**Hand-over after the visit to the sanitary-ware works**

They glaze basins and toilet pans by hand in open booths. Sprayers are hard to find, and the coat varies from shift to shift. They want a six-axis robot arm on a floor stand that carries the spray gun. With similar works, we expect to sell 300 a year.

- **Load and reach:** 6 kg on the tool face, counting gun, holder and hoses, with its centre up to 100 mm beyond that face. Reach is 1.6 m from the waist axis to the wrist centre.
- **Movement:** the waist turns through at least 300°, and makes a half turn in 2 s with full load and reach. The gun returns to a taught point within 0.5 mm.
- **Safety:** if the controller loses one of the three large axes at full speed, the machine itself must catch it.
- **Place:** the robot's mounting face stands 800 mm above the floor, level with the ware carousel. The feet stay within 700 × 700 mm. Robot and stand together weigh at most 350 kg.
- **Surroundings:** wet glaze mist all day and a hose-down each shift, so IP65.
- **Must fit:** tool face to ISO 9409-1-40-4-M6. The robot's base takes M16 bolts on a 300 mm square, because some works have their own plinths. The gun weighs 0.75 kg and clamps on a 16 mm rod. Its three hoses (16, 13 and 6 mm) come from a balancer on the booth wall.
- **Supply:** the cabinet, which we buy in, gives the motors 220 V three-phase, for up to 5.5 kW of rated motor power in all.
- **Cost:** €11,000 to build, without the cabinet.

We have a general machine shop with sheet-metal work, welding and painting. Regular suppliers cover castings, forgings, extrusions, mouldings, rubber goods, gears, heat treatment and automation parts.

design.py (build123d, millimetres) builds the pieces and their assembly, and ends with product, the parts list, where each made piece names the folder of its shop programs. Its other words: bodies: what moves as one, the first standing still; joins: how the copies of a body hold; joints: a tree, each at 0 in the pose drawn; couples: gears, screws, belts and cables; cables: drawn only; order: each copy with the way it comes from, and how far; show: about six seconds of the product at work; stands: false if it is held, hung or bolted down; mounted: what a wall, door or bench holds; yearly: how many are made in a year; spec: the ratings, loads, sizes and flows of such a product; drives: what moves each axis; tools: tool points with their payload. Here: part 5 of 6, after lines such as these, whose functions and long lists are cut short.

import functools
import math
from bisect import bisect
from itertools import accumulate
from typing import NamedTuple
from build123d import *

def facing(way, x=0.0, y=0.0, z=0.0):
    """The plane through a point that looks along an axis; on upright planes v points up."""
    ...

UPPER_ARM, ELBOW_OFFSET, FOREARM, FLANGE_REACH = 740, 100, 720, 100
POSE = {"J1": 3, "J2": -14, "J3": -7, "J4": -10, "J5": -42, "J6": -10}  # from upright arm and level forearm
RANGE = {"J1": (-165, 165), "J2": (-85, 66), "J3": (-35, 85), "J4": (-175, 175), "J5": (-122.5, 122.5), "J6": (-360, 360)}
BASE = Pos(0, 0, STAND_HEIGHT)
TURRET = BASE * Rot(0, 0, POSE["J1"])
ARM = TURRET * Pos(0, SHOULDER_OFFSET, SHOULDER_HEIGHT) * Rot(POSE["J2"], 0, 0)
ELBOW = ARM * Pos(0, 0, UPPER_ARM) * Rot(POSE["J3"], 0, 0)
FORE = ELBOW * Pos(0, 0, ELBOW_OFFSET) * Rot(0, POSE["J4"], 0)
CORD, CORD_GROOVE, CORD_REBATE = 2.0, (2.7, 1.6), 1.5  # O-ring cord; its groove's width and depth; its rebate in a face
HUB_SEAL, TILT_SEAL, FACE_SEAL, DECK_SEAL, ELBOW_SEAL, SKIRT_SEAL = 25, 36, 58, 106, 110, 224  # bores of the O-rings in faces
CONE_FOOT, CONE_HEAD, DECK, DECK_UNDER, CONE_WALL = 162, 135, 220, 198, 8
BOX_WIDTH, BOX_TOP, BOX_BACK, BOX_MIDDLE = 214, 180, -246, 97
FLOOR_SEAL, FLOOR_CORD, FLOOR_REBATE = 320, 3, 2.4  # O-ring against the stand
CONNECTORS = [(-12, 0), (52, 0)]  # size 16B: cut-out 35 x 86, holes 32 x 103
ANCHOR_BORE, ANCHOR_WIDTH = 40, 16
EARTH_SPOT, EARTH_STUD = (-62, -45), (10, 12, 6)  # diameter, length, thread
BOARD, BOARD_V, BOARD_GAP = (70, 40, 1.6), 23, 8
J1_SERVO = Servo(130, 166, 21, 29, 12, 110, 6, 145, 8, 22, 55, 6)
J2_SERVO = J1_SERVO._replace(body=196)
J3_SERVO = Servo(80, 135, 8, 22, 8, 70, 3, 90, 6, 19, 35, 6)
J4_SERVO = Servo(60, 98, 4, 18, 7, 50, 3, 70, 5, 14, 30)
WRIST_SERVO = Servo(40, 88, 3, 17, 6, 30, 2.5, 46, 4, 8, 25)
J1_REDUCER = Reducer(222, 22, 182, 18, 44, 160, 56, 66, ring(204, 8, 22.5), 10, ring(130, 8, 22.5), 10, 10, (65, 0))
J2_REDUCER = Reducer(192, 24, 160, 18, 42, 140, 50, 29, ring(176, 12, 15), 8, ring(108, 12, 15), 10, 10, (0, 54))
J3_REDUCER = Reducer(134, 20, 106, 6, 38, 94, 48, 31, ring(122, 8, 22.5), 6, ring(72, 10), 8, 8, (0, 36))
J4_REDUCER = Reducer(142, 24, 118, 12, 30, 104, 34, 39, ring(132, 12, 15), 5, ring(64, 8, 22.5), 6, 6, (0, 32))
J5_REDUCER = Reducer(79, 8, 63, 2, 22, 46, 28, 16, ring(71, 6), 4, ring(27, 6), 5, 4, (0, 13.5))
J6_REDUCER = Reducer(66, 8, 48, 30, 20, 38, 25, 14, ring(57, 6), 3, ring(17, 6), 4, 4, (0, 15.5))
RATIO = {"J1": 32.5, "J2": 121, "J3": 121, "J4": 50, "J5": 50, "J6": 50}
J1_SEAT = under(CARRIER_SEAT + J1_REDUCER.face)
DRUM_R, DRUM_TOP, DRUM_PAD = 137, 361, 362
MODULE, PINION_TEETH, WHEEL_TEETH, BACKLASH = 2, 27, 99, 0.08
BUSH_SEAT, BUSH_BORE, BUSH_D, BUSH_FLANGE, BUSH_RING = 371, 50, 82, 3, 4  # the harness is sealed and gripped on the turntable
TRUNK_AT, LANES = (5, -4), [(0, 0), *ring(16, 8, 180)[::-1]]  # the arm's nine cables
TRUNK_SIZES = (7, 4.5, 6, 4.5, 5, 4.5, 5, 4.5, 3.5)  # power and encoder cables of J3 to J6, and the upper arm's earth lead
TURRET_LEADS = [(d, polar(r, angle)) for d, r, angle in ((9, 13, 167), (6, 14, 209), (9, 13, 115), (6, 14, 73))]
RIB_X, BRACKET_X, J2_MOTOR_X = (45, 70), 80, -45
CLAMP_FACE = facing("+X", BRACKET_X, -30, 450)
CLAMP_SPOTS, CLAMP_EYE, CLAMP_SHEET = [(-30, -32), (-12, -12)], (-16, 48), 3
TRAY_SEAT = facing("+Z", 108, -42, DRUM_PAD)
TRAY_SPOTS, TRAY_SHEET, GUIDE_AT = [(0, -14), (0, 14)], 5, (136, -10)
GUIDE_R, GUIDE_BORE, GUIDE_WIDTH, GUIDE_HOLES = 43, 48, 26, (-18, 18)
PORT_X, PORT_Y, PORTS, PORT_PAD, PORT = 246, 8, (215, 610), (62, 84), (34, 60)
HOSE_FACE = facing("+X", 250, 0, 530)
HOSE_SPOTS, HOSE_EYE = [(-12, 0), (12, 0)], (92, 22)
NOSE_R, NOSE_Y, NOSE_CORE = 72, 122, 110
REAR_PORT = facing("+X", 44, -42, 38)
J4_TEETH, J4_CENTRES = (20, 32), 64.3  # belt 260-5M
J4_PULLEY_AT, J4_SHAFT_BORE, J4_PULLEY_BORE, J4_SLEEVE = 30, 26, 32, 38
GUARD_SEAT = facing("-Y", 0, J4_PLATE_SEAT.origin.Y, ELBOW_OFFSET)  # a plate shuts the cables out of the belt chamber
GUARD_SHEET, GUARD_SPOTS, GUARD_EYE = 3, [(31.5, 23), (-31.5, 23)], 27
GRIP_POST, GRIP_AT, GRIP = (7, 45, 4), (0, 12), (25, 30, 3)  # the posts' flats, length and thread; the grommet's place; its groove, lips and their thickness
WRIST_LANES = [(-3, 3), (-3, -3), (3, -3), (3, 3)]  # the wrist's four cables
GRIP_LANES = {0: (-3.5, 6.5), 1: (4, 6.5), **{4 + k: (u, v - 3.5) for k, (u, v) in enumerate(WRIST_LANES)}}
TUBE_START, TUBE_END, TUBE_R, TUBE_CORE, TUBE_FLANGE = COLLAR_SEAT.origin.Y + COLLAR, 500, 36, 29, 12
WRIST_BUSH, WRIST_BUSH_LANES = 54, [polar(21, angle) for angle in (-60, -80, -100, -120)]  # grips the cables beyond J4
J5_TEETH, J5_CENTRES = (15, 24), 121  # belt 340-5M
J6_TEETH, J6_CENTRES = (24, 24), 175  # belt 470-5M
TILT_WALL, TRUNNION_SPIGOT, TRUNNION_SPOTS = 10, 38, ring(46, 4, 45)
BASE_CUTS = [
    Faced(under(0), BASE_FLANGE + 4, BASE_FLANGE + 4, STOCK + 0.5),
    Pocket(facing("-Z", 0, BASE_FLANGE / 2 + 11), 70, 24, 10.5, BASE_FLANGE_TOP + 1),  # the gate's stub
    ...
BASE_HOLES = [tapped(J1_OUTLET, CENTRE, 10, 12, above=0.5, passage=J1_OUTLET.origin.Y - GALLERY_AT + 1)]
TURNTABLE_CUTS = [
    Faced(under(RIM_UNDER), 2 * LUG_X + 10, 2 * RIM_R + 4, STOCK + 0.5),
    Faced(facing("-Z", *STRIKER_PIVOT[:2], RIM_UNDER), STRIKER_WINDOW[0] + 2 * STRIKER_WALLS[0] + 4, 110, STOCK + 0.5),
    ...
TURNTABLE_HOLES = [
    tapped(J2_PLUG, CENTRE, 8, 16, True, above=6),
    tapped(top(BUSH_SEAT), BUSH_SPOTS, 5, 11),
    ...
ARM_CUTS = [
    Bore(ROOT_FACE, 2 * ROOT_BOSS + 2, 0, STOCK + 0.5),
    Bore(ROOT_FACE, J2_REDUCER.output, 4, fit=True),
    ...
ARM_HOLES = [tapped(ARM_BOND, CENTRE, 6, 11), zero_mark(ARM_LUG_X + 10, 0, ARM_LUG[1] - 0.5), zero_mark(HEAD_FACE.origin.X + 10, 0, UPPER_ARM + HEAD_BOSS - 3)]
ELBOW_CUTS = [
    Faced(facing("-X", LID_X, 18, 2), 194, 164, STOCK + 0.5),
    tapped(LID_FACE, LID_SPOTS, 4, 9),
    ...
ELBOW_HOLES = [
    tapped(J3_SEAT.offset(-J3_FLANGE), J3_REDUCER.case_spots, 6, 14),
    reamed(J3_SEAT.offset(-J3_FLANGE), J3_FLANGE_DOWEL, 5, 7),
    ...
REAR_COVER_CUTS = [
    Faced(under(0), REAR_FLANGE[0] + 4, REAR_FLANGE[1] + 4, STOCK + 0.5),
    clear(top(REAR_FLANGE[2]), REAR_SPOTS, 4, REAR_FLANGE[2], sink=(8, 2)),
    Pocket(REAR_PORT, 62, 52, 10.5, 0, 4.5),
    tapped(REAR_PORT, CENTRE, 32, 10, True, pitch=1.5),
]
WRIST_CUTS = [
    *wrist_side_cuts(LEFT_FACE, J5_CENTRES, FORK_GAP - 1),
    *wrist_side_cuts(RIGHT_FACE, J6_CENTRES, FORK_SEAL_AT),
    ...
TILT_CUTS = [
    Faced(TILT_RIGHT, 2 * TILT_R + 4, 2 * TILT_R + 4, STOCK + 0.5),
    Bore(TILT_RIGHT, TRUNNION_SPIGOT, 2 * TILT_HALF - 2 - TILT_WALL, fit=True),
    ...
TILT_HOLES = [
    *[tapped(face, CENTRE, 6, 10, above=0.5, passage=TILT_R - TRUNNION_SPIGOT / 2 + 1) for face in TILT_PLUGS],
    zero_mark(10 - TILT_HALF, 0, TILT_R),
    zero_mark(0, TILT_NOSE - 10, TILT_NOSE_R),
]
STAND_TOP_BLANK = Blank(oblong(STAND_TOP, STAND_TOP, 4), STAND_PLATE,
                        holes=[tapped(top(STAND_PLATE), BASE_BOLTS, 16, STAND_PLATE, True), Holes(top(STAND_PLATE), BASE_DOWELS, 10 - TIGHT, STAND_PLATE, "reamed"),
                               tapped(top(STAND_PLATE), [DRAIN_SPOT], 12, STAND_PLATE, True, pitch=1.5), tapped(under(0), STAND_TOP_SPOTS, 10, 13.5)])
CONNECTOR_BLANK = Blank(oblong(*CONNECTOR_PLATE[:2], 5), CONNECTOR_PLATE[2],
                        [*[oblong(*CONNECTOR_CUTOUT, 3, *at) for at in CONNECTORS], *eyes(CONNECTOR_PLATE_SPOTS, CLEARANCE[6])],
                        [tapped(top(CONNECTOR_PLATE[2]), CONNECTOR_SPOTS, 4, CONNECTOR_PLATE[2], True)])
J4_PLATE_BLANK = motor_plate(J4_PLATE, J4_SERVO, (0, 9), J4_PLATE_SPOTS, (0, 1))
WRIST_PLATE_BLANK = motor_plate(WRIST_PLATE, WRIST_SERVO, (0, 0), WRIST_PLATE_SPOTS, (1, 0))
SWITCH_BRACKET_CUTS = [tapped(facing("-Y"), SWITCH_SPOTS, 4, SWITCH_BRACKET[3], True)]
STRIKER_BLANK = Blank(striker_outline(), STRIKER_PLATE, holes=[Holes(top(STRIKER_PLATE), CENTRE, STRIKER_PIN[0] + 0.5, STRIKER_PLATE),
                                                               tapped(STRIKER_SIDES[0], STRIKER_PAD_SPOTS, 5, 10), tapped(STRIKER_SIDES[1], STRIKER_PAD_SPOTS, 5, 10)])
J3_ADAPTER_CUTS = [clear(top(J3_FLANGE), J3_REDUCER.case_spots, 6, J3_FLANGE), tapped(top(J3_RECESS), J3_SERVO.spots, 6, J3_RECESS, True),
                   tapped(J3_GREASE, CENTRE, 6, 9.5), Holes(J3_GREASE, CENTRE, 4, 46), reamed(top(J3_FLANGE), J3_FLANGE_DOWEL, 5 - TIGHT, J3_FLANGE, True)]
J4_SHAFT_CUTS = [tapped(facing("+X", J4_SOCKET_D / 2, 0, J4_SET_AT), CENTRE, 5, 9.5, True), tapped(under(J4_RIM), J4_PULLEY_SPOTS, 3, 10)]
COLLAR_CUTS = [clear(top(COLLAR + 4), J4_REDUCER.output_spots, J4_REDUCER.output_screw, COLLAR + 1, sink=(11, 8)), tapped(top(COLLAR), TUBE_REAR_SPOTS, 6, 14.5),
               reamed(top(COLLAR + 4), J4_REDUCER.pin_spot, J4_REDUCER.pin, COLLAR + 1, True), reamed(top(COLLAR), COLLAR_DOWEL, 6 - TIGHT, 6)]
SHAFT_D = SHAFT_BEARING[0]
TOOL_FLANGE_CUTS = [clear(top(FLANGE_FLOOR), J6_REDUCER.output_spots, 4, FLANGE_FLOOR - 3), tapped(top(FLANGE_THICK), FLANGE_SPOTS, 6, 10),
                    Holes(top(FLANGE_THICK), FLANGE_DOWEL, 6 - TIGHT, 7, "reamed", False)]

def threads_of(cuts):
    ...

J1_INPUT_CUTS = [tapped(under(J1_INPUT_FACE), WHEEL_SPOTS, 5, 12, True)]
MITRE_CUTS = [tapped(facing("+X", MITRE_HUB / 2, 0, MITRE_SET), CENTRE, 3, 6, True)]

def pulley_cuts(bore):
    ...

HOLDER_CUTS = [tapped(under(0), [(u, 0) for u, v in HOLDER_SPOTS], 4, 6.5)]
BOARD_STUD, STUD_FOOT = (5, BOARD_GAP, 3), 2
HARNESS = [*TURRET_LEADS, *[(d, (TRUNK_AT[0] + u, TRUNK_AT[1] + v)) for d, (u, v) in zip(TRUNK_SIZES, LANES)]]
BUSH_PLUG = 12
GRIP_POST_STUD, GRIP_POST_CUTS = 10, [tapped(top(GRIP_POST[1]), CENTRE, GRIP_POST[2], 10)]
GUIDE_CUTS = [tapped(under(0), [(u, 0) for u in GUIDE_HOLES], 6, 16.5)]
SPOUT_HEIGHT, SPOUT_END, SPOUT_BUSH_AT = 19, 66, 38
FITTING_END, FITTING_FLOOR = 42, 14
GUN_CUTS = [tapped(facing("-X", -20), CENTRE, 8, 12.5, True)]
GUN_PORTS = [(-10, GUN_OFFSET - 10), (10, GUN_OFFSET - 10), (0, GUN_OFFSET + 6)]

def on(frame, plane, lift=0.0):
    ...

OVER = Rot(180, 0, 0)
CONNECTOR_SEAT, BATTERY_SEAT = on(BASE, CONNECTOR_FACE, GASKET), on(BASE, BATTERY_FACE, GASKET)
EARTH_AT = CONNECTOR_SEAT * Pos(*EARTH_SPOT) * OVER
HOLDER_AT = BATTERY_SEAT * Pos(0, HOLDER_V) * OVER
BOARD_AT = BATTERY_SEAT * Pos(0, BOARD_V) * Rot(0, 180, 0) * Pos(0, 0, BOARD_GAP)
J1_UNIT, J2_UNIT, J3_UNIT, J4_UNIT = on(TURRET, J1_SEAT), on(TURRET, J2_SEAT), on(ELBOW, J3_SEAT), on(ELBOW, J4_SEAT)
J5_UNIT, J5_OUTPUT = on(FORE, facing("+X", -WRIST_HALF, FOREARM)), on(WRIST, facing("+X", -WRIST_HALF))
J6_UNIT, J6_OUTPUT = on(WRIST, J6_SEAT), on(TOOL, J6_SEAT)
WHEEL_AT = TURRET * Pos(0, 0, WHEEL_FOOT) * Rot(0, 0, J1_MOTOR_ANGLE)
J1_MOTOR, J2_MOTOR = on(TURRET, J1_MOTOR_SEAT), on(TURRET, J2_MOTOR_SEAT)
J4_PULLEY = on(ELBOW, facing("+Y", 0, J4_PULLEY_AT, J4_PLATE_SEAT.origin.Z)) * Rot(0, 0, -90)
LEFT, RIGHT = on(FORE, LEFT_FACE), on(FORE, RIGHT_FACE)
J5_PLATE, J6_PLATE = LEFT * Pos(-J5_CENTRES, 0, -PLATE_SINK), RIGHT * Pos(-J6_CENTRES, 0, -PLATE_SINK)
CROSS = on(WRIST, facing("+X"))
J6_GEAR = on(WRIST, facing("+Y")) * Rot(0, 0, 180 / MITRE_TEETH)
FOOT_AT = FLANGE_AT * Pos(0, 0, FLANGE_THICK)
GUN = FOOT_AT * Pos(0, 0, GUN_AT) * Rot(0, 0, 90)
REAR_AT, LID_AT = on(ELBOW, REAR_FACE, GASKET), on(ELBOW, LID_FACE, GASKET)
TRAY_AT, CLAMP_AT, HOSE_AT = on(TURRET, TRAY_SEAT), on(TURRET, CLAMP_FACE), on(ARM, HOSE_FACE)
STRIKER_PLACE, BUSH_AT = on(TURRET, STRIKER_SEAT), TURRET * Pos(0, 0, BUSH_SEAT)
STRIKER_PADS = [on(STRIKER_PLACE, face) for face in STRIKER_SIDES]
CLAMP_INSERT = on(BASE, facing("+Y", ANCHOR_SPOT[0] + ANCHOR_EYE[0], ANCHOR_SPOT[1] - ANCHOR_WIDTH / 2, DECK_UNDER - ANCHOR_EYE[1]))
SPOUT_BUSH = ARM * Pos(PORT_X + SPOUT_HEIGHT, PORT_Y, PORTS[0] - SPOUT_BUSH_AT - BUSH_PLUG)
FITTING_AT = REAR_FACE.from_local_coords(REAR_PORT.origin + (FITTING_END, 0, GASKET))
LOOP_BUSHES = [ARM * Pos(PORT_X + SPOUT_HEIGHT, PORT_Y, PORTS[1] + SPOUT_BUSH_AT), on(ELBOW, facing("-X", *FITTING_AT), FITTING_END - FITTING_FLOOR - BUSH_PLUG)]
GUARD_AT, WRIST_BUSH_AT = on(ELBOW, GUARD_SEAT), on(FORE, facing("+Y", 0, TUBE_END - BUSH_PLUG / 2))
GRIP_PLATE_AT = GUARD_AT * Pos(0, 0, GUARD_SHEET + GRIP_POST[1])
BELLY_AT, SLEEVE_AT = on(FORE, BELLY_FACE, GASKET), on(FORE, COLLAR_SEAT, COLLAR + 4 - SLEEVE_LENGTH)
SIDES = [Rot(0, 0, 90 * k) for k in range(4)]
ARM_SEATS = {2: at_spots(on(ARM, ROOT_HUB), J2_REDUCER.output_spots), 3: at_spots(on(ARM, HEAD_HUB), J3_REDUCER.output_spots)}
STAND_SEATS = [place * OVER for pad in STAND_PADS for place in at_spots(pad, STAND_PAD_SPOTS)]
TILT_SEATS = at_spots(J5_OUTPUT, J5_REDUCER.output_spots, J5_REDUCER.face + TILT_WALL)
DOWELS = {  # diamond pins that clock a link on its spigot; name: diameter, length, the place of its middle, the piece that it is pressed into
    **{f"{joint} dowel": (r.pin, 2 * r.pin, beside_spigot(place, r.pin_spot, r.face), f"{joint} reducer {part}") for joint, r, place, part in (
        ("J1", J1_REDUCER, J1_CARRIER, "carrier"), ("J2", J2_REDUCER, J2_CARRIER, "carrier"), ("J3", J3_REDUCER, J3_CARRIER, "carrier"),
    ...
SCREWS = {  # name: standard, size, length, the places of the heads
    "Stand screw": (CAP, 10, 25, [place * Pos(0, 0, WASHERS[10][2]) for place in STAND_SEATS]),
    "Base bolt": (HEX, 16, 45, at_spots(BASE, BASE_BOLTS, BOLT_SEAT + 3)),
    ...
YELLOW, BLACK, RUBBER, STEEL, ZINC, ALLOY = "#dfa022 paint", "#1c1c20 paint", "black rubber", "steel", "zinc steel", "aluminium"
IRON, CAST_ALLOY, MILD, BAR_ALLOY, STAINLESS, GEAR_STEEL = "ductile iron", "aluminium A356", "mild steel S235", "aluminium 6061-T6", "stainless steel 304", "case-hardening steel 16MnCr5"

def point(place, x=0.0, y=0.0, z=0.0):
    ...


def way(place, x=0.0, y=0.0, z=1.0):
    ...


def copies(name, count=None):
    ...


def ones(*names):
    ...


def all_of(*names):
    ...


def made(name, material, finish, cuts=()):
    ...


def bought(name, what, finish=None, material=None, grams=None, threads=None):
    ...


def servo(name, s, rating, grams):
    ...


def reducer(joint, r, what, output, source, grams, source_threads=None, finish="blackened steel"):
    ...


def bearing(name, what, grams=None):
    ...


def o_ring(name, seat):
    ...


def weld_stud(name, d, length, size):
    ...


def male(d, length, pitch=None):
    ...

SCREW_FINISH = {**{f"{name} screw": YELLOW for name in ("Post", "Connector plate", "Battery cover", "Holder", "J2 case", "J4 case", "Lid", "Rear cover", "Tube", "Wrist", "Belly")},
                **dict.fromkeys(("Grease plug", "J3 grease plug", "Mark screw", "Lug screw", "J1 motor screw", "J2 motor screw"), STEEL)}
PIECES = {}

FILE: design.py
for entry in [
    made("Stand top", MILD, YELLOW, STAND_TOP_BLANK.holes), made("Stand leg", MILD, YELLOW), made("Stand foot", MILD, YELLOW), made("Stand rail", MILD, YELLOW),
    made("Stand gusset", MILD, YELLOW), made("Stand pad", MILD, YELLOW),
    made("Base", IRON, YELLOW, BASE_CUTS + BASE_HOLES), made("Connector plate", MILD, YELLOW, CONNECTOR_BLANK.holes), made("Battery cover", MILD, YELLOW),
    made("Battery board", "FR4", "green plastic"), made("Stop post", "steel C45", YELLOW), made("Switch bracket", MILD, YELLOW, SWITCH_BRACKET_CUTS), made("Cable tube", STAINLESS, "stainless steel"),
    made("Skirt ring", IRON, YELLOW), made("Centre gear", GEAR_STEEL, STEEL), made("J1 pinion", GEAR_STEEL, STEEL), made("Turntable", IRON, YELLOW, TURNTABLE_CUTS + TURNTABLE_HOLES),
    made("Striker", "steel C45", YELLOW, STRIKER_BLANK.holes), made("Bush ring", MILD, YELLOW), made("Switch dog", MILD, ZINC), made("Cable tray", MILD, YELLOW), made("Clamp plate", MILD, "#4a4038 paint"),
    made("Upper arm", CAST_ALLOY, YELLOW, ARM_CUTS + ARM_HOLES), made("Hose plate", MILD, YELLOW),
    made("J3 motor flange", BAR_ALLOY, ALLOY, J3_ADAPTER_CUTS), made("Elbow housing", CAST_ALLOY, YELLOW, ELBOW_CUTS + ELBOW_HOLES), made("Elbow lid", "aluminium 5052-H32", YELLOW),
    made("Rear cover", CAST_ALLOY, YELLOW, REAR_COVER_CUTS), made("J4 motor plate", MILD, ZINC, J4_PLATE_BLANK.holes), made("J4 input shaft", "aluminium 7075-T6", ALLOY, J4_SHAFT_CUTS),
    made("Forearm collar", BAR_ALLOY, YELLOW, COLLAR_CUTS), made("Cable sleeve", STAINLESS, "stainless steel"), made("Forearm tube", CAST_ALLOY, YELLOW), made("Centring ring", BAR_ALLOY, ALLOY),
    made("Wrist housing", CAST_ALLOY, YELLOW, WRIST_CUTS), made("Wrist motor plate", MILD, ZINC, WRIST_PLATE_BLANK.holes), made("Wrist cover", CAST_ALLOY, YELLOW),
    made("Belly lid", "aluminium 5052-H32", YELLOW), made("Pulley guard", "aluminium 5052-H32", ALLOY), made("Grip plate", "aluminium 5052-H32", ALLOY),
    made("Tilt body", CAST_ALLOY, YELLOW, TILT_CUTS + TILT_HOLES), made("Trunnion", STAINLESS, "stainless steel"), made("Bearing cap", BAR_ALLOY, ALLOY), made("Cross shaft", "steel C45", STEEL),
    made("Tool flange", STAINLESS, "blackened steel", TOOL_FLANGE_CUTS), made("Gun foot", STAINLESS, "blackened steel"), made("Gun rod", STAINLESS, "blackened steel"),
    *[made(f"{name} gasket", "rubber NBR", RUBBER) for name in ("Connector", "Battery", "Lid", "Rear", "Wrist", "Belly")],

    servo("J1", J1_SERVO, "1.5 kW 220 V", 8200), servo("J2", J2_SERVO, "2 kW 220 V", 9600), servo("J3", J3_SERVO, "750 W 220 V", 3100),
    servo("J4", J4_SERVO, "400 W 220 V", 1700), servo("Wrist", WRIST_SERVO, "100 W 220 V", 680),
    reducer("J1", J1_REDUCER, "hollow cycloidal reducer size 50, 32.5:1, 490 N m", "carrier", "reducer input", 14600, threads_of(J1_INPUT_CUTS)),
    reducer("J2", J2_REDUCER, "cycloidal reducer size 80, 121:1, 784 N m", "carrier", "reducer input", 9800, finish=YELLOW),
    reducer("J3", J3_REDUCER, "cycloidal reducer size 25, 121:1, 245 N m", "carrier", "reducer input", 3800),
    reducer("J4", J4_REDUCER, "hollow strain wave reducer size 32, 50:1, 76 N m, tilting moment 580 N m, sealed", "output", "wave generator", 3200, finish=YELLOW),
    reducer("J5", J5_REDUCER, "strain wave reducer size 17, 50:1, 21 N m, sealed", "output", "wave generator", 600),
    reducer("J6", J6_REDUCER, "strain wave reducer size 14, 50:1, 7 N m, sealed", "output", "wave generator", 550),
    bearing("Centre bearing", "ball bearing 6812, 60 x 78 x 10", 110), bearing("J4 bearing", "ball bearing 6810-2RS, 50 x 65 x 7", 52),
    bearing("Trunnion bearing", "ball bearing 6906-2RS, 30 x 47 x 9", 45), bearing("Shaft bearing", "ball bearing 608-2RS, 8 x 22 x 7", 12),
    o_ring("J1 reducer O-ring", J1_REDUCER.pilot), o_ring("J2 reducer O-ring", J2_REDUCER.pilot), o_ring("J3 reducer O-ring", J3_REDUCER.pilot),
    o_ring("J4 reducer O-ring", J4_REDUCER.pilot), o_ring("J5 reducer O-ring", J5_REDUCER.pilot), o_ring("J6 reducer O-ring", J6_REDUCER.pilot),
    o_ring("Motor O-ring", J1_SERVO.spigot), o_ring("Trunnion O-ring", TRUNNION_SPIGOT),
    *[bought(f"{name} O-ring", f"ORING {bore}x{CORD:g}", RUBBER, "rubber NBR") for name, bore in (
        ("Hub", HUB_SEAL), ("Tilt", TILT_SEAL), ("Face", FACE_SEAL), ("Deck", DECK_SEAL), ("Elbow", ELBOW_SEAL), ("Skirt", SKIRT_SEAL))],
    bought("Base O-ring", f"ORING {FLOOR_SEAL - 2 * FLOOR_CORD}x{FLOOR_CORD}", RUBBER, "rubber NBR"),
    bought("Lip seal", "radial shaft seal 45 x 62 x 7", RUBBER, "rubber FKM", 18), bought("Fork seal", "radial shaft seal 55 x 63 x 5", RUBBER, "rubber FKM", 9),
    *[bought(f"{joint} belt", f"toothed belt HTD {length}-5M-9", RUBBER, "rubber CR", length / 28) for joint, length in (("J4", 260), ("J5", 340), ("J6", 470))],
    *[bought(name, f"timing pulley HTD 5M, {teeth} teeth, one flange, bore {bore} with keyway", ALLOY, BAR_ALLOY, None, threads_of(pulley_cuts(bore))) for name, teeth, bore in (
        ("Pulley 20", J4_TEETH[0], J4_SERVO.shaft), ("Pulley 15", J5_TEETH[0], SHAFT_D), ("Pulley 24", J6_TEETH[0], SHAFT_D))],
    bought("Driven pulley", f"timing pulley HTD 5M, {J5_TEETH[1]} teeth, outer flange, bore {SHAFT_D} with keyway", ALLOY, BAR_ALLOY, None, threads_of(pulley_cuts(SHAFT_D))),
    bought("Pulley 32", f"timing pulley HTD 5M, {J4_TEETH[1]} teeth, one flange, bore {J4_PULLEY_BORE} H7, four bolt holes", ALLOY, BAR_ALLOY),
    bought("Mitre gear", "hardened mitre gear, module 1.25, 20 teeth, bore 8 with keyway", STEEL, "steel", 30, threads_of(MITRE_CUTS)),
    bought("Mitre shim", "shim ring 8 x 12, 0.8 to 1.2 in steps of 0.05", STEEL, "steel"), bought("Shaft key", "parallel key DIN 6885 A 2 x 2 x 12", STEEL, "steel"),
    bought("Power connector", "heavy-duty connector 16B, coded, male modules 6 poles 40 A and 20 poles 16 A, 500 V, IP65, with housing, hood and gland", "#8d8f96 paint", ALLOY, 640),
    bought("Signal connector", "heavy-duty connector 16B, coded, female insert 72 poles 10 A 250 V, IP65, with housing, hood and gland", "#8d8f96 paint", ALLOY, 600),
    bought("Connector seal", "flange gasket for housing 16B", RUBBER, "rubber NBR", 2),
    bought("Zone switch", "inductive proximity switch 24 V 200 mA, range 8 mm, IP67", "#3b3632 paint", "zinc", 110),
    bought("Switch gland", "cable gland M12 x 1.5 with sealing insert for two 3 mm cables, IP68", "black plastic", "PA6", 6, male(12, 8, 1.5)),
    bought("Drain plug", "breather and drain plug M12 x 1.5, IP66", "stainless steel", STAINLESS, 18, male(12, 10, 1.5)),
    bought("Cell holder", "clip holder for two AA cells, with leads and two brass inserts M4", "black plastic", "PA6", 16, threads_of(HOLDER_CUTS)),
    bought("Encoder cell", "lithium cell ER14505, 3.6 V 2.4 Ah, not rechargeable", "#5a3f8f plastic", "steel", 18),
    weld_stud("Board spacer", *BOARD_STUD), weld_stud("Earth stud", *EARTH_STUD),
    bought("Grommet", "cable grommet 34 x 42", RUBBER, "rubber EPDM", 12), bought("Clamp grommet", "cable grommet 28 x 42", RUBBER, "rubber EPDM", 16),
    bought("Harness bush", "slit multi-cable sealing grommet 50 with flange, 13 holes, IP66", RUBBER, "rubber EPDM", 40),
    bought("Spout bush", "slit multi-cable sealing grommet NW 23, 9 holes, IP66", RUBBER, "rubber EPDM", 8),
    bought("Loop bush", "slit multi-cable sealing grommet NW 23, 8 holes, IP66", RUBBER, "rubber EPDM", 8),
    bought("Clamp insert", "slit multi-cable grommet 40, 13 holes", RUBBER, "rubber EPDM", 19), bought("Wrist bush", "slit multi-cable grommet 54, 4 holes", RUBBER, "rubber EPDM", 34),
    bought("Grip grommet", "slit multi-cable grommet for a 25 hole in 3 mm sheet, 6 holes", RUBBER, "rubber EPDM", 6),
    bought("Grip post", "hexagon spacer M4 x 45, male and female, 7 across flats", ZINC, "steel", None, male(GRIP_POST[2], GRIP_POST_STUD) + threads_of(GRIP_POST_CUTS)),
    bought("Port liner", "oblong cable grommet for an opening 34 x 60", RUBBER, "rubber EPDM", 9),
    bought("J1 edge bush", "cable edge bush for bore 39", "black plastic", "PA6"), bought("J4 edge bush", "cable edge bush for bore 20", "black plastic", "PA6"),
    bought("Harness clamp", "stand-off cable clamp 40, hinged", "black plastic", "PA6"),
    bought("Guide ring", "conduit guide ring 48", "black plastic", "PA6", 110, threads_of(GUIDE_CUTS)),
    bought("Port elbow", "flanged conduit elbow NW 23, IP66", "black plastic", "PA6", 70),
    bought("Conduit fitting", "conduit fitting M32 x 1.5, NW 23, IP66", "#33364a plastic", "PA6", 40, male(32, 9, 1.5)),
    bought("J1 buffer", "polyurethane stop buffer 95 Shore A on a bonded steel plate, 30 x 44 x 46", "#4a3c30 plastic", "TPU", 95),
    bought("Striker pin", "hardened dowel pin ISO 8734, 20 x 70", STEEL, "steel"),
    bought("J2 buffer", "polyurethane stop buffer with steel insert, 36 x 40 x 40", "#e4e0e2 plastic", "TPU", 88),
    bought("J3 buffer", "polyurethane stop buffer with bonded steel faces, 66 x 22 x 30", "#4a3c30 plastic", "TPU", 70),
    bought("Spray gun", "automatic air spray gun for glaze, carbide nozzle 2 mm, with three hose tails", "#66615c paint", "stainless steel", 750, threads_of(GUN_CUTS)),
    bought("Base dowel", "ISO2338 10x24"), bought("Flange dowel", "ISO2338 6x14"), bought("Base washer", "ISO7089 M16"), bought("Earth washer", "ISO7089 M6"),
    *[bought(name, f"hardened and ground diamond dowel pin {d} m6 x {length}", STEEL, "steel") for name, (d, length, place, holder) in DOWELS.items()],
    bought("Stand washer", "ISO7089 M10"), bought("J2 arm washer", "ISO7089 M10"), bought("J3 arm washer", "ISO7089 M8"), bought("J5 output washer", "ISO7089 M5"),
    bought("Sealing washer", "bonded seal M4, steel ring with NBR lip, 4.1 x 7.2 x 1", RUBBER, "rubber NBR"),
    bought("Pinion washer", "shaft end washer 6.6 x 32 x 3", STEEL, "steel", 18),
    *[bought(name, f"{standard} M{size}x{length}", SCREW_FINISH.get(name, "blackened steel")) for name, (standard, size, length, places) in SCREWS.items()],
]:
    PIECES |= entry


def servo_parts(name, k=1):
    return [f"{name} {part}-{k}" for part in ("motor", "brake", "encoder")] + (ones(f"{name} power plug", f"{name} encoder plug") if name in ("J1", "J2") else [])


ARM_WASHERS = {k: copies(f"J{k} arm washer", len(seats)) for k, seats in ARM_SEATS.items()}
TILT_WASHERS = copies("J5 output washer", len(TILT_SEATS))
BODIES = {
    "frame": ones("Stand top", "Base"),

    "turntable": [*ones("J1 reducer case", "J1 reducer O-ring", "Skirt ring", "Skirt O-ring", "Centre bearing outer ring", "Turntable", "Lip seal", "Striker", "Striker pin", "Switch dog", "Cable tray", "Guide ring",
                        "Clamp plate", "Clamp grommet", "Harness bush", "Bush ring", "J2 reducer case", "J2 reducer O-ring"),
                  *copies("J1 buffer", 2), *servo_parts("J1"), *servo_parts("J2"), *copies("Motor O-ring", 2), *copies("J2 buffer", 2),
                  *all_of("Grease plug", "J1 case screw", "Skirt screw", "Dog screw", "J1 motor screw", "J2 motor screw", "J2 case screw", "Buffer screw",
                                                     "Tray screw", "Guide screw", "Clamp plate screw", "Striker pad screw", "Bush screw", "Lug screw", "Mark screw")],
    "centre gear": [*ones("J1 reducer input", "Centre gear", "Centre bearing inner ring"), *copies("Centre gear screw")],
    "J1 rotor": ones("J1 rotor", "J1 pinion", "Pinion washer", "Pinion screw"),
    "J2 rotor": ones("J2 rotor", "J2 reducer input", "J2 draw screw"),
    "upper arm": [*ones("Upper arm", "J2 reducer carrier", "J3 reducer carrier", "Hose plate", "J3 buffer", "Grommet", "Spout bush", "J2 dowel", "J3 dowel"),
                  *copies("Port elbow", 2), *copies("Port liner", 2), "Loop bush-1", "Earth washer-3", "Earth screw-3", *copies("Hub O-ring", 2), *ARM_WASHERS[2], *ARM_WASHERS[3],
                  *all_of("J2 arm screw", "J3 arm screw", "Hub plug", "Port screw", "Hose plate screw", "Pad screw")],
    "elbow": [*ones("Elbow housing", "J3 reducer case", "J3 reducer O-ring", "J3 motor flange", "Lid gasket", "Elbow lid", "Rear gasket", "Rear cover", "Conduit fitting", "J4 motor plate",
                    "J4 belt", "J4 bearing outer ring", "J4 reducer case", "J4 reducer O-ring", "J3 grease plug", "Face O-ring", "J3 flange dowel"), *servo_parts("J3"), *servo_parts("J4"),
              *ones("Elbow O-ring", "Pulley guard", "Grip plate", "Grip grommet"), *copies("Grip post", 2), "Loop bush-2",
              *all_of("Grip screw", "J3 motor screw", "J3 case screw", "Lid screw", "J4 case screw", "J4 motor screw", "J4 plate screw", "Rear cover screw")],
    "J3 rotor": ones("J3 rotor", "J3 reducer input", "J3 draw screw"),
    "J4 rotor": ones("J4 rotor", "Pulley 20", "Pulley set screw"),
    "J4 input": [*ones("J4 input shaft", "Pulley 32", "J4 wave generator", "J4 bearing inner ring", "J4 shaft set screw"), *copies("J4 pulley screw")],
    "forearm": [*ones("Forearm tube", "J4 reducer output", "Forearm collar", "Cable sleeve", "Centring ring", "Wrist housing", "J5 belt", "J6 belt", "J5 reducer case", "Bearing cap", "Trunnion bearing outer ring",
                      "Wrist bush", "J4 dowel", "Collar dowel", "Wrist dowel", "Belly gasket", "Belly lid", "J5 reducer O-ring", "Fork seal"), *copies("J4 edge bush", 2),
                *servo_parts("Wrist", 1), *servo_parts("Wrist", 2), *copies("Wrist motor plate", 2), *copies("Wrist gasket", 2), *copies("Wrist cover", 2),
                *all_of("Collar screw", "Tube screw", "Wrist screw", "Wrist motor screw", "Wrist plate screw", "J5 case screw", "Bearing cap screw", "Wrist cover screw", "Belly screw")],
    "J5 rotor": ["Wrist rotor-1", "Pulley 15-1", "Pulley set screw-2"],
    "J5 input": ["J5 wave generator-1", "Driven pulley-1", "Pulley set screw-3"],
    "J6 rotor": ["Wrist rotor-2", "Pulley 24-1", "Pulley set screw-4"],
    "wrist": [*ones("Tilt body", "J5 reducer output", "Trunnion", "Trunnion bearing inner ring", "J6 reducer case", "J5 dowel", "Tilt O-ring", "Trunnion O-ring", "J6 reducer O-ring"),
              *copies("Shaft bearing outer ring", 2), *TILT_WASHERS, *all_of("J5 output screw", "Wrist grease plug", "Trunnion screw", "J6 case screw")],
    "cross shaft": ["Cross shaft-1", "Driven pulley-2", "Pulley set screw-5", "Mitre gear-1", "Mitre set screw-1", "Mitre shim-1", *copies("Shaft key", 2), *copies("Shaft bearing inner ring", 2)],
    "J6 input": ["J6 wave generator-1", "Mitre gear-2", "Mitre set screw-2", "Mitre shim-2", "Shaft key-3"],
    "flange": [*ones("Tool flange", "J6 reducer output", "J6 dowel", "Flange dowel", "Gun foot", "Gun rod", "Spray gun"), *all_of("Flange screw", "Gun foot screw", "Gun set screw")],
}


def hinge(name, on_body, moves, place):
    limits = {"range": [end - POSE[name] for end in RANGE[name]]} if name in RANGE else {}
    return {"name": name, "type": "hinge", "on": on_body, "moves": moves, "at": point(place), "axis": way(place), **limits}


# The controller keeps the ranges. J3's downward stop keeps the wrist off turntable, connectors and stand when J2 and J3 fold together.
# Buffered hard stops lie 1 to 4 degrees beyond them at both ends of J1, J2 and J3; the wrist's axes have the controller's limits only.
# It takes 0.4 s or more to full speed. With J1 to J3 at full speed together, the rated load puts 380 N m on the J4 reducer's bearing, which allows 580.
JOINTS = [
    hinge("J1", "frame", "turntable", BASE * Pos(0, 0, J1_SEAT.origin.Z)), hinge("J2", "turntable", "upper arm", J2_UNIT), hinge("J3", "upper arm", "elbow", J3_UNIT),
    hinge("J4", "elbow", "forearm", J4_UNIT), hinge("J5", "forearm", "wrist", CROSS), hinge("J6", "wrist", "flange", J6_UNIT),
    *[hinge(body, carrier, body, place) for body, carrier, place in (
        ("centre gear", "turntable", WHEEL_AT), ("J1 rotor", "turntable", J1_MOTOR), ("J2 rotor", "turntable", J2_UNIT), ("J3 rotor", "elbow", J3_UNIT),
        ("J4 input", "elbow", J4_UNIT), ("J4 rotor", "elbow", J4_PULLEY), ("J5 input", "forearm", LEFT), ("J5 rotor", "forearm", J5_PLATE),
        ("J6 input", "wrist", J6_UNIT), ("cross shaft", "wrist", CROSS), ("J6 rotor", "forearm", J6_PLATE))],
]


def unit(follows, joint, sign, *between):
    return {"follows": follows, "drive": joint, "ratio": sign * RATIO[joint], "between": ones(*between), "unit": True}


COUPLES = [
    unit("centre gear", "J1", -1, "J1 reducer input", "J1 reducer carrier"), unit("J2 rotor", "J2", 1, "J2 reducer input", "J2 reducer carrier"),
    unit("J3 rotor", "J3", -1, "J3 reducer input", "J3 reducer carrier"), unit("J4 input", "J4", -1, "J4 wave generator", "J4 reducer output"),
    unit("J5 input", "J5", 1, "J5 wave generator", "J5 reducer output"), unit("J6 input", "J6", -1, "J6 wave generator", "J6 reducer output"),
    {"follows": "J1 rotor", "drive": "centre gear", "ratio": -WHEEL_TEETH / PINION_TEETH, "between": ones("J1 pinion", "Centre gear")},
    {"follows": "J4 rotor", "drive": "J4 input", "between": ones("Pulley 20", "Pulley 32"), "belt": "J4 belt-1"},
    {"follows": "J5 rotor", "drive": "J5 input", "between": ["Pulley 15-1", "Driven pulley-1"], "belt": "J5 belt-1"},
    {"follows": "cross shaft", "drive": "J6 input", "ratio": -1, "between": copies("Mitre gear", 2)},
    {"follows": "J6 rotor", "drive": "cross shaft", "between": ["Pulley 24-1", "Driven pulley-2"], "belt": "J6 belt-1"},
]

# Rated torque: motor x ratio x efficiency, or the reducer's rating where that is less. Each brake holds its motor's rated torque.
DRIVES = [{"joint": joint, "by": [f"{motor} motor-{k}", f"{motor} rotor-{k}"], "rated": rated, "peak": peak, "speed": speed, "brake": True, **more}
          for joint, motor, k, rated, peak, speed, more in (
              ("J1", "J1", 1, 425, 1200, 148, {}),  # 4.77 N m x 119 x 0.75
              ("J2", "J2", 1, 615, 1800, 148, {}),  # 6.4 N m x 121 x 0.8
              ("J3", "J3", 1, 230, 610, 148, {}),  # 2.4 N m x 121 x 0.8
              ("J4", "J4", 1, 50, 150, 222, {}),  # 1.27 N m x 80 x 0.5
              ("J5", "Wrist", 1, 17, 44, 222, {}),  # 0.32 N m x 80 x 0.7
              ("J6", "Wrist", 2, 7, 23, 360, {"with": "J5"}))]  # 0.32 N m x 50 x 0.7, reducer 7 N m

LEGS, RAILS, GUSSETS, PADS = copies("Stand leg", 4), copies("Stand rail", 8), copies("Stand gusset", 8), copies("Stand pad", 4)
JOINS = [
    *[[pad, RAILS[(k - step) % 4], "weld"] for k, pad in enumerate(PADS) for step in (0, 1)],  # MAG fillet welds
    *[[rail, LEGS[(k + step) % 4], "weld"] for k, rail in enumerate(RAILS) for step in (0, 1)],
    *[[foot, leg, "weld"] for foot, leg in zip(copies("Stand foot", 4), LEGS)],
    *[[gusset, copy, "weld"] for k, gusset in enumerate(GUSSETS) for copy in (RAILS[k // 2], LEGS[(k // 2 + 1 - k % 2) % 4])],
    ["Gun rod-1", "Gun foot-1", "weld"],  # TIG
    *[[stud, "Battery cover-1", "weld"] for stud in copies("Board spacer", 4)],  # capacitor discharge
    ["Earth stud-1", "Connector plate-1", "weld"],  # drawn arc
    *[[*ones(name, holder), "press"] for name, (d, length, place, holder) in DOWELS.items()],
    *[[copy, "Stand top-1", "press"] for copy in copies("Base dowel", 2)],
    # Each bearing is pressed on its shaft, and slides in its housing.
    *[[*ones(a, b), "press"] for a, b in (
        ("Centre bearing inner ring", "Centre gear"), ("J4 bearing inner ring", "J4 input shaft"), ("Trunnion bearing inner ring", "Trunnion"),
        ("Cable tube", "Base"), ("J1 edge bush", "Cable tube"), ("Lip seal", "Turntable"), ("Spout bush", "Port elbow"),
        ("Wrist bush", "Centring ring"), ("Fork seal", "Wrist housing"), ("Flange dowel", "Tool flange"), ("Striker pin", "Turntable"))],
    *[[copy, "Cable sleeve-1", "press"] for copy in copies("J4 edge bush", 2)],
    ["Loop bush-1", "Port elbow-2", "press"],
    ["Loop bush-2", "Conduit fitting-1", "press"],
    ["Clamp insert-1", "Harness clamp-1", "clamp"],
    ["Grip grommet-1", "Grip plate-1", "snap"],
    *[[copy, "Upper arm-1", "snap"] for copy in copies("Port liner", 2)],
    *[[copy, "Cross shaft-1", "press"] for copy in copies("Shaft bearing inner ring", 2)],
    *[[cell, "Cell holder-1", "clamp"] for cell in copies("Encoder cell", 2)],
    ["Clamp grommet-1", "Clamp plate-1", "snap"],
    ["Grommet-1", "Hose plate-1", "snap"],
    ["Cable sleeve-1", "Forearm collar-1", "glue"],  # retaining compound
    ["Centring ring-1", "Forearm tube-1", "glue"],  # retaining compound, against the cables' twist
]


# ---------------------------------------------------------------- order of assembly

def put(names, place=None, travel=0, sign=1):
    names = [name if name[0] == "@" or name.rpartition("-")[2].isdigit() else f"{name}-1" for name in ([names] if isinstance(names, str) else names)]
    return [{"put": names, **({"from": way(place, z=sign), "travel": travel} if place else {})}]


def drive_in(name, *numbers, further=0):
    """Screws of one kind that point the same way."""
    standard, size, length, places = SCREWS[name]
    numbers = numbers or range(1, len(places) + 1)
    return put([f"{name}-{k}" for k in numbers], places[numbers[0] - 1], length + 5 + further)


def swing_in(name, axis):
    """Screws under a flange's neck: they come from the side, then go home along their axes."""
    standard, size, length, places = SCREWS[name]
    outward = lambda place: Vector(point(axis.inverse() * place)[:2]).normalized()
    return [{"put": [copy], "path": [[(length + 5) * v for v in way(place)], [90 * v for v in way(axis, *outward(place))]]} for copy, place in zip(copies(name), places)]


def laid_on(name):
    # An O-ring is stretched over its seat; an endless belt is looped on slack and tensioned by its motor's slots
    return [{"put": [name if name[-1].isdigit() else f"{name}-1"], "in_place": "wound" if "belt" in name else "opened"}]


def group(name, *stages):
    return [{"group": name, "steps": [step for stage in stages for step in stage]}]


def motor_unit(name, k=1):
    return [*servo_parts(name, k), f"{name} rotor-{k}"]


def rings(name, k=1):
    return [f"{name} inner ring-{k}", f"{name} outer ring-{k}"]


def wrist_drive(name, k, plate, motor_pulley):
    four = range(4 * k - 3, 4 * k + 1)
    return [*group(name, put(motor_unit("Wrist", k)), put(f"Wrist motor plate-{k}", plate, 35), drive_in("Wrist motor screw", *four, further=110),
                   put(motor_pulley, plate, 25), drive_in("Pulley set screw", 2 * k)), *put(f"@{name}", plate, 125), *drive_in("Wrist plate screw", *four)]


# The input gears of J2 and J3 go in on their motors' shafts and come out with them; here they come with their reducers
# The J4 belt hangs on its large pulley first, and the motor's pulley enters it with the plate at the foot of its slots; a spring scale on the plate sets the tension.
# Screws take threadlocker, which also seals those that reach into grease; the forearm's flanges, the port elbows
# and the gap under the stand's top take liquid gasket. Neither is drawn
FORWARD, FORE_AHEAD = on(ELBOW, facing("+Y")), on(FORE, facing("+Y"))
ORDER = [step for stage in [
    put(LEGS[0]), *[put([RAILS[k], RAILS[k + 4]], SIDES[k] * Location(facing("+Y")), 80) + (put(LEGS[k + 1], SIDES[k] * Location(facing("+Y")), 80) if k < 3 else []) for k in range(4)],
    *[put(GUSSETS[2 * k:2 * k + 2], SIDES[k] * Location(facing("+Y")), 40) for k in range(4)], put(PADS, BASE, 20), put(copies("Stand foot", 4), BASE, 20, -1),
    put("Stand top", BASE, 20), put(copies("Stand washer", len(STAND_SEATS)), BASE, 60, -1), drive_in("Stand screw", further=30), put(copies("Base dowel", 2), BASE, 20),
    put("Drain plug", BASE, 20, -1),
    group("waist",
          put("Base"), put("Cable tube", BASE, 30), put("J1 edge bush", BASE, 30, -1), put("Deck O-ring", BASE, 170), drive_in("J1 outlet plug"),
          put("Switch bracket", BASE, 50), drive_in("Switch bracket screw"),
          put("Switch gland", BASE, 60), put(copies("Zone switch", 2), BASE, 70), drive_in("Switch screw"), put("Stop post", BASE, 50), drive_in("Post screw"),
          group("turret",
                put(["J1 reducer case", "J1 reducer carrier", "J1 reducer input"]), put("J1 dowel", BASE, 15, -1), laid_on("J1 reducer O-ring"), put("Skirt ring", BASE, 100), drive_in("J1 case screw"),
                put("Centre gear", BASE, 20), drive_in("Centre gear screw"), put(rings("Centre bearing"), BASE, 20), laid_on("Skirt O-ring"),
                group("drum", put("Turntable"), put("Lip seal", BASE, 80, -1)), put("@drum", BASE, 80), drive_in("Skirt screw"),
                group("striker", put("Striker"), *[put(f"J1 buffer-{k + 1}", place, 15) + drive_in("Striker pad screw", 2 * k + 1, 2 * k + 2, further=35) for k, place in enumerate(STRIKER_PADS)]),
                put("@striker", BASE, 120, -1), put("Striker pin", STRIKER_PLACE, 65, -1),
                put("Switch dog", BASE, 70, -1), drive_in("Dog screw")),
          put("@turret", BASE, 170), drive_in("J1 carrier screw", further=170), put("Earth washer-2", BASE, 210, -1), drive_in("Earth screw", 2, further=200),
          group("harness clamp", put("Harness clamp"), put("Clamp insert", CLAMP_INSERT, 20)), put("@harness clamp", BASE, 210, -1), drive_in("Harness clamp screw", further=200),
          put("Harness bush", BASE, 20), put("Bush ring", BASE, 10), drive_in("Bush screw"),
          put("Base O-ring", BASE, 10, -1)),
    put("@waist", BASE, 30), put(copies("Base washer", 4), BASE, 20), drive_in("Base bolt"), drive_in("Lug screw", 1, 2), drive_in("Lug screw", 3, 4), drive_in("Mark screw"),
    group("J1 drive", put(motor_unit("J1")), laid_on("Motor O-ring-1"), put("J1 pinion", J1_MOTOR, 60, -1), put("Pinion washer", J1_MOTOR, 10, -1), drive_in("Pinion screw")),
    put("@J1 drive", J1_MOTOR, 125), drive_in("J1 motor screw", further=160), *[drive_in("Grease plug", k) for k in (1, 2, 3, 4)],
    group("J2 reducer", put(["J2 reducer case", "J2 reducer carrier", "J2 reducer input"]), put("J2 dowel", J2_UNIT, 15), laid_on("J2 reducer O-ring")), put("@J2 reducer", J2_UNIT, 130), drive_in("J2 case screw"),
    group("J2 drive", put(motor_unit("J2")), laid_on("Motor O-ring-2")), put("@J2 drive", J2_MOTOR, 70), drive_in("J2 motor screw", further=190), drive_in("J2 draw screw", further=80),
    put(copies("J2 buffer", 2), J2_UNIT, 20), drive_in("Buffer screw", further=30),
    group("tray", put("Cable tray"), put("Guide ring", BASE, 20), drive_in("Guide screw")), put("@tray", BASE, 20), drive_in("Tray screw"),
    put("Clamp plate", CLAMP_AT, 20), drive_in("Clamp plate screw"), put("Clamp grommet", CLAMP_AT, 20),
    group("arm", put("Upper arm"), put(copies("Hub O-ring", 2), J2_UNIT, 10, -1)), put("@arm", J2_UNIT, 50), put(ARM_WASHERS[2], J2_UNIT, 90), drive_in("J2 arm screw", further=60),
    drive_in("Hub plug", further=80), put("J3 buffer", J2_UNIT, 30, -1), drive_in("Pad screw", further=20),
    put("Earth washer-3", J2_UNIT, 80), drive_in("Earth screw", 3, further=70), put(copies("Port liner", 2), J2_UNIT, 30),
    put(copies("Port elbow", 2), J2_UNIT, 20), drive_in("Port screw"), put("Spout bush", SPOUT_BUSH, 35, -1), put("Loop bush-1", LOOP_BUSHES[0], 35),
    put("Hose plate", J2_UNIT, 20), drive_in("Hose plate screw"), put("Grommet", J2_UNIT, 20),
    group("elbow",
          put("Elbow housing"), put("Elbow O-ring", J3_UNIT, 80),
          group("J3 drive", put(motor_unit("J3")), put("Face O-ring", J3_UNIT, 45), put("J3 motor flange", J3_UNIT, 45), put("J3 flange dowel", J3_UNIT, 15, -1), drive_in("J3 motor screw", further=135),
                group("J3 reducer", put(["J3 reducer case", "J3 reducer carrier", "J3 reducer input"]), put("J3 dowel", J3_UNIT, 15), laid_on("J3 reducer O-ring")),
                put("@J3 reducer", J3_UNIT, 40), drive_in("J3 draw screw", further=20)),
          put("@J3 drive", J3_UNIT, 230), drive_in("J3 case screw", further=20), drive_in("J3 grease plug"),
          group("J4 reducer", put(["J4 reducer case", "J4 reducer output", "J4 wave generator"]), put("J4 dowel", FORWARD, 10), laid_on("J4 reducer O-ring"), put("J4 input shaft", FORWARD, 25, -1),
                drive_in("J4 shaft set screw"), put(rings("J4 bearing"), FORWARD, 70, -1), put("Pulley 32", FORWARD, 20, -1), drive_in("J4 pulley screw")),
          put("@J4 reducer", FORWARD, 150), drive_in("J4 case screw", further=10), laid_on("J4 belt"),
          [{"put": ["Pulley guard-1"], "path": [[travel * v for v in way(ELBOW, *heading)] for travel, heading in ((8, (0, -1, 0)), (46, (0, 0, 1)), (80, (0, -1, 0)))]}],
          put(copies("Grip post", 2), GUARD_AT, 70), group("grip", put("Grip plate"), put("Grip grommet", GUARD_AT, 15)), put("@grip", GUARD_AT, 30), drive_in("Grip screw"),
          group("J4 drive", put(motor_unit("J4")), put("J4 motor plate", FORWARD, 40), drive_in("J4 motor screw", further=100), put("Pulley 20", FORWARD, 30), drive_in("Pulley set screw", 1)),
          put("@J4 drive", FORWARD, 90, -1), drive_in("J4 plate screw", further=110),
          put("Rear gasket", REAR_AT, 80), put("Rear cover", REAR_AT, 80), drive_in("Rear cover screw", further=60), put("Conduit fitting", on(REAR_AT, REAR_PORT), 20),
          put("Loop bush-2", LOOP_BUSHES[1], 35, -1), put("Lid gasket", LID_AT, 10), put("Elbow lid", LID_AT, 10), drive_in("Lid screw")),
    put("@elbow", J3_UNIT, 40, -1), put(ARM_WASHERS[3], J3_UNIT, 90), drive_in("J3 arm screw", further=60),
    group("collar", put("Forearm collar"), put("Cable sleeve", FORWARD, 25, -1), put("J4 edge bush-1", FORWARD, 20, -1), put("J4 edge bush-2", FORWARD, 20), put("Collar dowel", FORWARD, 10)),
    put("@collar", FORWARD, 150), drive_in("Collar screw", further=5),
    put("Forearm tube", FORWARD, 20), swing_in("Tube screw", FORE_AHEAD), put("Centring ring", FORWARD, 15), put("Wrist bush", FORWARD, 15),
    group("wrist",
          put("Wrist housing"), put("Wrist dowel", FORE_AHEAD, 10, -1), put("Fork seal", RIGHT, 30),
          group("tilt", put("Tilt body"), drive_in("Wrist grease plug", 1), drive_in("Wrist grease plug", 2)), put("@tilt", FORE_AHEAD, 110),
          group("J5 reducer", put(["J5 reducer case", "J5 reducer output", "J5 wave generator"]), put("J5 dowel", J5_UNIT, 10), laid_on("J5 reducer O-ring"), put("Tilt O-ring", J5_UNIT, 10)),
          put("@J5 reducer", LEFT, 40), drive_in("J5 case screw"), put(TILT_WASHERS, CROSS, 90), drive_in("J5 output screw", further=85),
          group("trunnion", put("Trunnion"), laid_on("Trunnion O-ring"), put(rings("Shaft bearing", 1), CROSS, 15, -1), put("Cross shaft", CROSS, 60), put(rings("Shaft bearing", 2), CROSS, 35),
                put("Mitre shim-1", CROSS, 25, -1), put(copies("Shaft key", 2), CROSS * Location(facing("-Y")), 10), put("Mitre gear-1", CROSS, 25, -1), drive_in("Mitre set screw", 1)),
          put("@trunnion", CROSS, 60), drive_in("Trunnion screw", further=25), put(rings("Trunnion bearing"), CROSS, 40), put("Bearing cap", CROSS, 40), drive_in("Bearing cap screw"),
          group("J6 reducer", put(["J6 reducer case", "J6 reducer output", "J6 wave generator"]), put("J6 dowel", J6_UNIT, 10), laid_on("J6 reducer O-ring"),
                put("Mitre shim-2", J6_UNIT, 25, -1), put("Shaft key-3", J6_GEAR * Location(facing("-Y")), 10), put("Mitre gear-2", J6_UNIT, 25, -1), drive_in("Mitre set screw", 2)),
          put("@J6 reducer", J6_UNIT, 60), drive_in("J6 case screw"), put("Tool flange", J6_UNIT, 10), drive_in("Flange screw", further=10), put("Flange dowel", J6_UNIT, 15),
          wrist_drive("J5 drive", 1, J5_PLATE, "Pulley 15-1"), put("Driven pulley-1", LEFT, 25), drive_in("Pulley set screw", 3), laid_on("J5 belt"),
          wrist_drive("J6 drive", 2, J6_PLATE, "Pulley 24-1"), put("Driven pulley-2", RIGHT, 25), drive_in("Pulley set screw", 5), laid_on("J6 belt"),
          *[put(f"Wrist gasket-{k}", side, 30) + put(f"Wrist cover-{k}", side, 30) + drive_in("Wrist cover screw", *range(6 * k - 5, 6 * k + 1)) for k, side in ((1, LEFT), (2, RIGHT))]),
    put("@wrist", FORE_AHEAD, 20), swing_in("Wrist screw", FORE_AHEAD), put("Belly gasket", BELLY_AT, 10), put("Belly lid", BELLY_AT, 10), drive_in("Belly screw"),
    group("connectors", put("Connector plate"), put("Earth stud", EARTH_AT, 10), put(copies("Connector seal", 2), CONNECTOR_SEAT, 10), put(["Power connector", "Signal connector"], CONNECTOR_SEAT, 30),
          drive_in("Connector screw", further=40), put("Earth washer-1", EARTH_AT, 15), drive_in("Earth screw", 1)),
    put("Connector gasket", CONNECTOR_SEAT, 10), put("@connectors", CONNECTOR_SEAT, 30), drive_in("Connector plate screw"),
    group("battery", put("Battery cover"), put(copies("Board spacer", 4), BOARD_AT, 10), put("Cell holder", HOLDER_AT, 10), put(copies("Sealing washer", 2), BATTERY_SEAT, 10), drive_in("Holder screw"),
          put(copies("Encoder cell", 2), HOLDER_AT, 20), put("Battery board", BOARD_AT, 15), drive_in("Board screw")),
    put("Battery gasket", BATTERY_SEAT, 10), put("@battery", BATTERY_SEAT, 30), drive_in("Battery cover screw"),
    group("gun holder", put("Gun foot"), put("Gun rod", FOOT_AT, 30)), put("@gun holder", FOOT_AT, 15), drive_in("Gun foot screw"), put("Spray gun", FOOT_AT, 50), drive_in("Gun set screw"),
] for step in stage]


# ---------------------------------------------------------------- harness and hoses

def run(body, *rows):
    """Stations (x, y, z, heading) in the frame of a body, or of a fitting in the base."""
    fittings = {"battery holder": HOLDER_AT, "battery board": BOARD_AT}
    frame = {"frame": BASE, "turntable": TURRET, "upper arm": ARM, "elbow": ELBOW, "forearm": FORE, "flange": GUN, **fittings}[body]
    return [["frame" if body in fittings else body, point(frame, *row[:3]), way(frame, *row[3:])] for row in rows]


def lane(stations, u, v):
    """The way of one hose of a bundle, beside the bundle's middle: u lies along x at the first station."""
    side, beside = Vector(1, 0, 0), []
    for body, at, heading in stations:
        side = (side - Vector(heading) * side.dot(Vector(heading))).normalized()
        beside.append([body, [round(c, 2) for c in Vector(at) + side * u + Vector(heading).cross(side) * v], heading])
    return beside


def gripped(body, bush, spot, ends=(0, BUSH_PLUG)):
    """Stations along a cable's hole in a bush."""
    return [[body, point(bush, *spot, z), way(bush)] for z in ends]


def span(start, stations, end, spot):
    """The way of one cable of a bundle from one bush to the next; the bundle twists evenly between them."""
    side, heading, sides = Vector(way(start, 1, 0, 0)), Vector(way(start)), []
    for ahead in [Vector(station[2]) for station in stations] + [Vector(way(end))]:
        side, heading = side - (heading + ahead) * (side.dot(ahead) / (1 + heading.dot(ahead))), ahead
        sides.append(side)
    marks = [start.position, *(Vector(station[1]) for station in stations), end.position]
    along = list(accumulate((b - a).length for a, b in zip(marks, marks[1:])))
    twist = -math.degrees(math.atan2(side.dot(Vector(way(end, 0, 1, 0))), side.dot(Vector(way(end, 1, 0, 0))))) / along[-1]
    return [[body, point(Location(Plane(Vector(at), side, Vector(heading))) * Rot(0, 0, twist * far), *spot), heading] for (body, at, heading), side, far in zip(stations, sides, along)]


def cable(d, finish, *runs):
    return {"d": d, "finish": finish, "through": [station for stations in runs for station in stations]}


def from_connector(k, u, v):
    return run("frame", (CONNECTORS[k][0] + u, BOX_BACK + 12, BOX_MIDDLE + v, 0, 1, 0))


# From its clamp the harness lies in a free turn round the base, then rises through the tube to the bush on the turntable:
# 660 mm for 165 degrees either way, or 250 degrees a metre in torsion cable that is rated for 360.
WAIST = run("frame", (82, -8, 108, 0.1, 1, -0.8), (60, 68, 52, -0.8, 0.7, -0.35), (-20, 84, 36, -1, -0.25, 0), (-54, 24, 72, 0.2, -0.7, 0.8), (-14, 0, 138, 0.45, -0.1, 1),
            (0, 0, DECK_UNDER - 10, 0, 0, 1), (0, 0, 280, 0, 0, 1))


def up_the_tube(k):
    """Even numbers come from X1 (power and brake, earth), odd ones from X2 (encoders)."""
    u, v = spot = HARNESS[k][1]
    return [*from_connector(k % 2, -0.8 * u, 2 * v), *gripped("frame", CLAMP_INSERT, spot, (0, ANCHOR_WIDTH)),
            *span(CLAMP_INSERT, WAIST, BUSH_AT, spot), *gripped("turntable", BUSH_AT, spot, (-BUSH_PLUG, BUSH_FLANGE))]


SPOUT_X, RING_X_AT, RING_Y_AT, RING_Z_AT = PORT_X + SPOUT_HEIGHT, TRAY_SEAT.origin.X + GUIDE_AT[0], TRAY_SEAT.origin.Y + GUIDE_AT[1], DRUM_PAD + TRAY_SHEET + GUIDE_R + 1
ON_THE_BUSH = run("turntable", (*TRUNK_AT, BUSH_SEAT + BUSH_FLANGE, 0, 0, 1))
SHOULDER_LOOP = [*run("turntable", (7, -14, 420, 0.05, -0.35, 1), (36, -43, 492, 0.85, -0.25, 0.4), (BRACKET_X + 1.5, CLAMP_FACE.origin.Y + CLAMP_EYE[0], CLAMP_FACE.origin.Z + CLAMP_EYE[1], 1, -0.15, 0),
                      (165, -84, 458, 0.75, -0.3, -0.6), (RING_X_AT, RING_Y_AT, RING_Z_AT, 0.1, 1, -0.12), (254, 110, 388, 0, 1, 0), (264, 292, 480, 0, 0.3, 1)),
                 *run("upper arm", (SPOUT_X, 62, 78, 0, -0.75, 0.65), (SPOUT_X, PORT_Y, PORTS[0] - SPOUT_END, 0, 0, 1))]
UP_THE_ARM = run("upper arm", (PORT_X - 2, PORT_Y, PORTS[0] - 2, -1, 0, 0.6), (212, PORT_Y, PORTS[0] + 22, -1, 0, 1.2), (196, PORT_Y, 330, 0, 0, 1),
                 (196, PORT_Y, 500, 0, 0, 1), (212, PORT_Y, PORTS[1] - 22, 1, 0, 1.2), (PORT_X - 2, PORT_Y, PORTS[1] + 2, 1, 0, 0.6))
ELBOW_LOOP = [*run("upper arm", (SPOUT_X, PORT_Y, PORTS[1] + SPOUT_END, 0, 0, 1), (262, -42, 776, -0.2, -0.7, 0.65)),
              *run("elbow", (182, -84, 80, -1, 0.15, 0.25), (*FITTING_AT, -1, 0, 0))]
PLUG_TOP = BOARD[2] + 6


def into_the_arm(k):
    return [*up_the_tube(len(TURRET_LEADS) + k), *span(BUSH_AT, SHOULDER_LOOP, SPOUT_BUSH, LANES[k]), *gripped("upper arm", SPOUT_BUSH, LANES[k])]


def arm_cable(k, *runs):
    """A bush grips it at each end of the upper arm and at each end of J3's loop."""
    spot, (on_arm, on_elbow) = LANES[k], LOOP_BUSHES
    return cable(TRUNK_SIZES[k], "orange rubber" if k % 2 == 0 else "green rubber", into_the_arm(k), span(SPOUT_BUSH, UP_THE_ARM, on_arm, spot), gripped("upper arm", on_arm, spot),
                 span(on_arm, ELBOW_LOOP, on_elbow, spot), gripped("elbow", on_elbow, spot, (0, BUSH_PLUG, BUSH_PLUG + FITTING_FLOOR + 11)), *runs)


def turret_cable(k, *rows):
    return cable(TURRET_LEADS[k][0], RUBBER, up_the_tube(k), run("turntable", *rows))


def in_the_grip(k):
    u, v = GRIP_LANES[k]
    return gripped("elbow", GRIP_PLATE_AT * Pos(*GRIP_AT) * OVER, (u, -v), (-GUARD_SHEET - GRIP[2], GRIP[2]))


def down_the_forearm(k):
    """From the grip plate to the wrist's bush: 513 mm for 175 degrees either way, or 340 degrees a metre."""
    x, z = WRIST_LANES[k - 4]
    return [*in_the_grip(k), *run("elbow", (x, GUARD_SEAT.origin.Y, ELBOW_OFFSET + z, 0, 1, 0), (x, NOSE_Y, ELBOW_OFFSET + z, 0, 1, 0)),
            *run("forearm", (x, TUBE_START + 20, z, 0, 1, 0)), *gripped("forearm", WRIST_BUSH_AT, WRIST_BUSH_LANES[k - 4])]


def hose(d, finish, port, beside, sag, in_eye):
    u, v = GUN_PORTS[port]
    return cable(d, finish, run("flange", (u, v, -40, 0, 0, -1), (u, v - 14 + 2 * port, -78, 0, -0.25, -1)),
                 lane(HOSE_RUN[:2], beside, 0), lane(HOSE_RUN[2:4], 0, sag), lane(HOSE_RUN[3:], *in_eye)[1:])


# The hoses slide through the eye on the arm as J3 and the wrist move. They come from a spring balancer on the booth's wall,
# which is left out with the glaze tank and the air valves
HOSE_RUN = [*run("forearm", (0, 790, -104, 0.8, -1, -0.05), (66, 680, -176, 0.2, -1, -0.6), (80, 560, -256, 0.05, -1, -0.5), (86, 340, -326, 0.05, -1, -0.15)),
            *run("upper arm", (160, 156, 498, 0.5, -1, 0.3), (HOSE_FACE.origin.X + CLAMP_SHEET / 2, HOSE_EYE[0], HOSE_FACE.origin.Z + HOSE_EYE[1], 1, 0, 0)),
            *run("frame", (346, 400, 1166, 0.6, -0.05, 0.8), (520, 398, 1322, 1, -0.03, 0.68), (815, 385, 1414, 1, 0, 0.06))]

# Supply rails, all from the controller's cabinet through the base's connectors X1 (power, pins) and X2 (signals, sockets), which can't be swapped.
# J1's and J2's phases take X1's six 40 A poles; the other twelve phases, six brake lines and two returns take its twenty 16 A poles.
#   220 V three-phase from drives 1 to 3: J1 7.5 A (22 A peak), J2 10 A (30 A peak), J3 4.2 A (13 A peak); 4 x 1.5 mm2, J3 4 x 0.75 mm2; X1
#   220 V three-phase from drives 4 to 6: J4 2.6 A (7.8 A peak), J5 and J6 1 A (3 A peak) each; 4 x 0.5 mm2; X1
#   24 V, 3.5 A in all, from the drives' brake outputs 1 to 6: one pair in each motor's power cable; X1
#   5 V, 0.9 A in all, and serial data from the drives' encoder inputs 1 to 6: one screened cable each; X2
#   3.6 V, 0.3 mA from the battery board: one pair in each encoder cable, joined behind X2
#   24 V, 20 mA for the two J1 zone switches, to controller inputs that check the encoder's zero as the dog passes; X2
#   Protective earth: X1 to the earth stud and on to the base casting; X1 to the upper arm's screw, 2.5 mm2; a core in each power cable to its motor and so to its link
# The cabinet holds the breaker and a fuse for each 24 V rail. Its stop button and the pendant's open the safety relay,
# which cuts the drives' torque and the brakes' 24 V.
# The wrist's four cables part at keyed plugs under the rear cover, so that J4's belt or the forearm comes off alone; drawn unbroken
# With its bush drawn out, the rear cover slides back along the cables.
CABLES = [
    turret_cable(0, (-33, 36, 393, -0.45, 0.9, -0.25), (-84, 78, 377, -1, 0.35, 0), (-200, 70, 366, -1, -0.5, 0), (-290, 17.5, 432, 0, 0, 1)),  # J1 power
    turret_cable(1, (-42, 16, 394, -0.4, 1, 0), (-66, 58, 368, -0.8, 0.7, 0), (-180, 84, 377, -1, -0.2, 0), (-218, 62, 424, 0, -0.1, 1), (-207, 50, 520, 0.05, -0.1, 1), (-203, 17.5, 582, 0, 0, 1)),  # J1 encoder
    turret_cable(2, (-30, 42, 396, -0.6, 0.8, -0.1), (-68, 92, 374, -0.1, 1, -0.1), (-60, 140, 367, 0, 1, -0.1), (-97, 170, 360, -1, 0, 0)),  # J2 power
    turret_cable(3, (-16, 46, 392, -0.7, 0.7, -0.1), (-84, 92, 386, -1, 0.5, 0), (-190, 130, 420, -1, 0.6, 0.5), (-247, 170, 447, -1, 0, 0)),  # J2 encoder
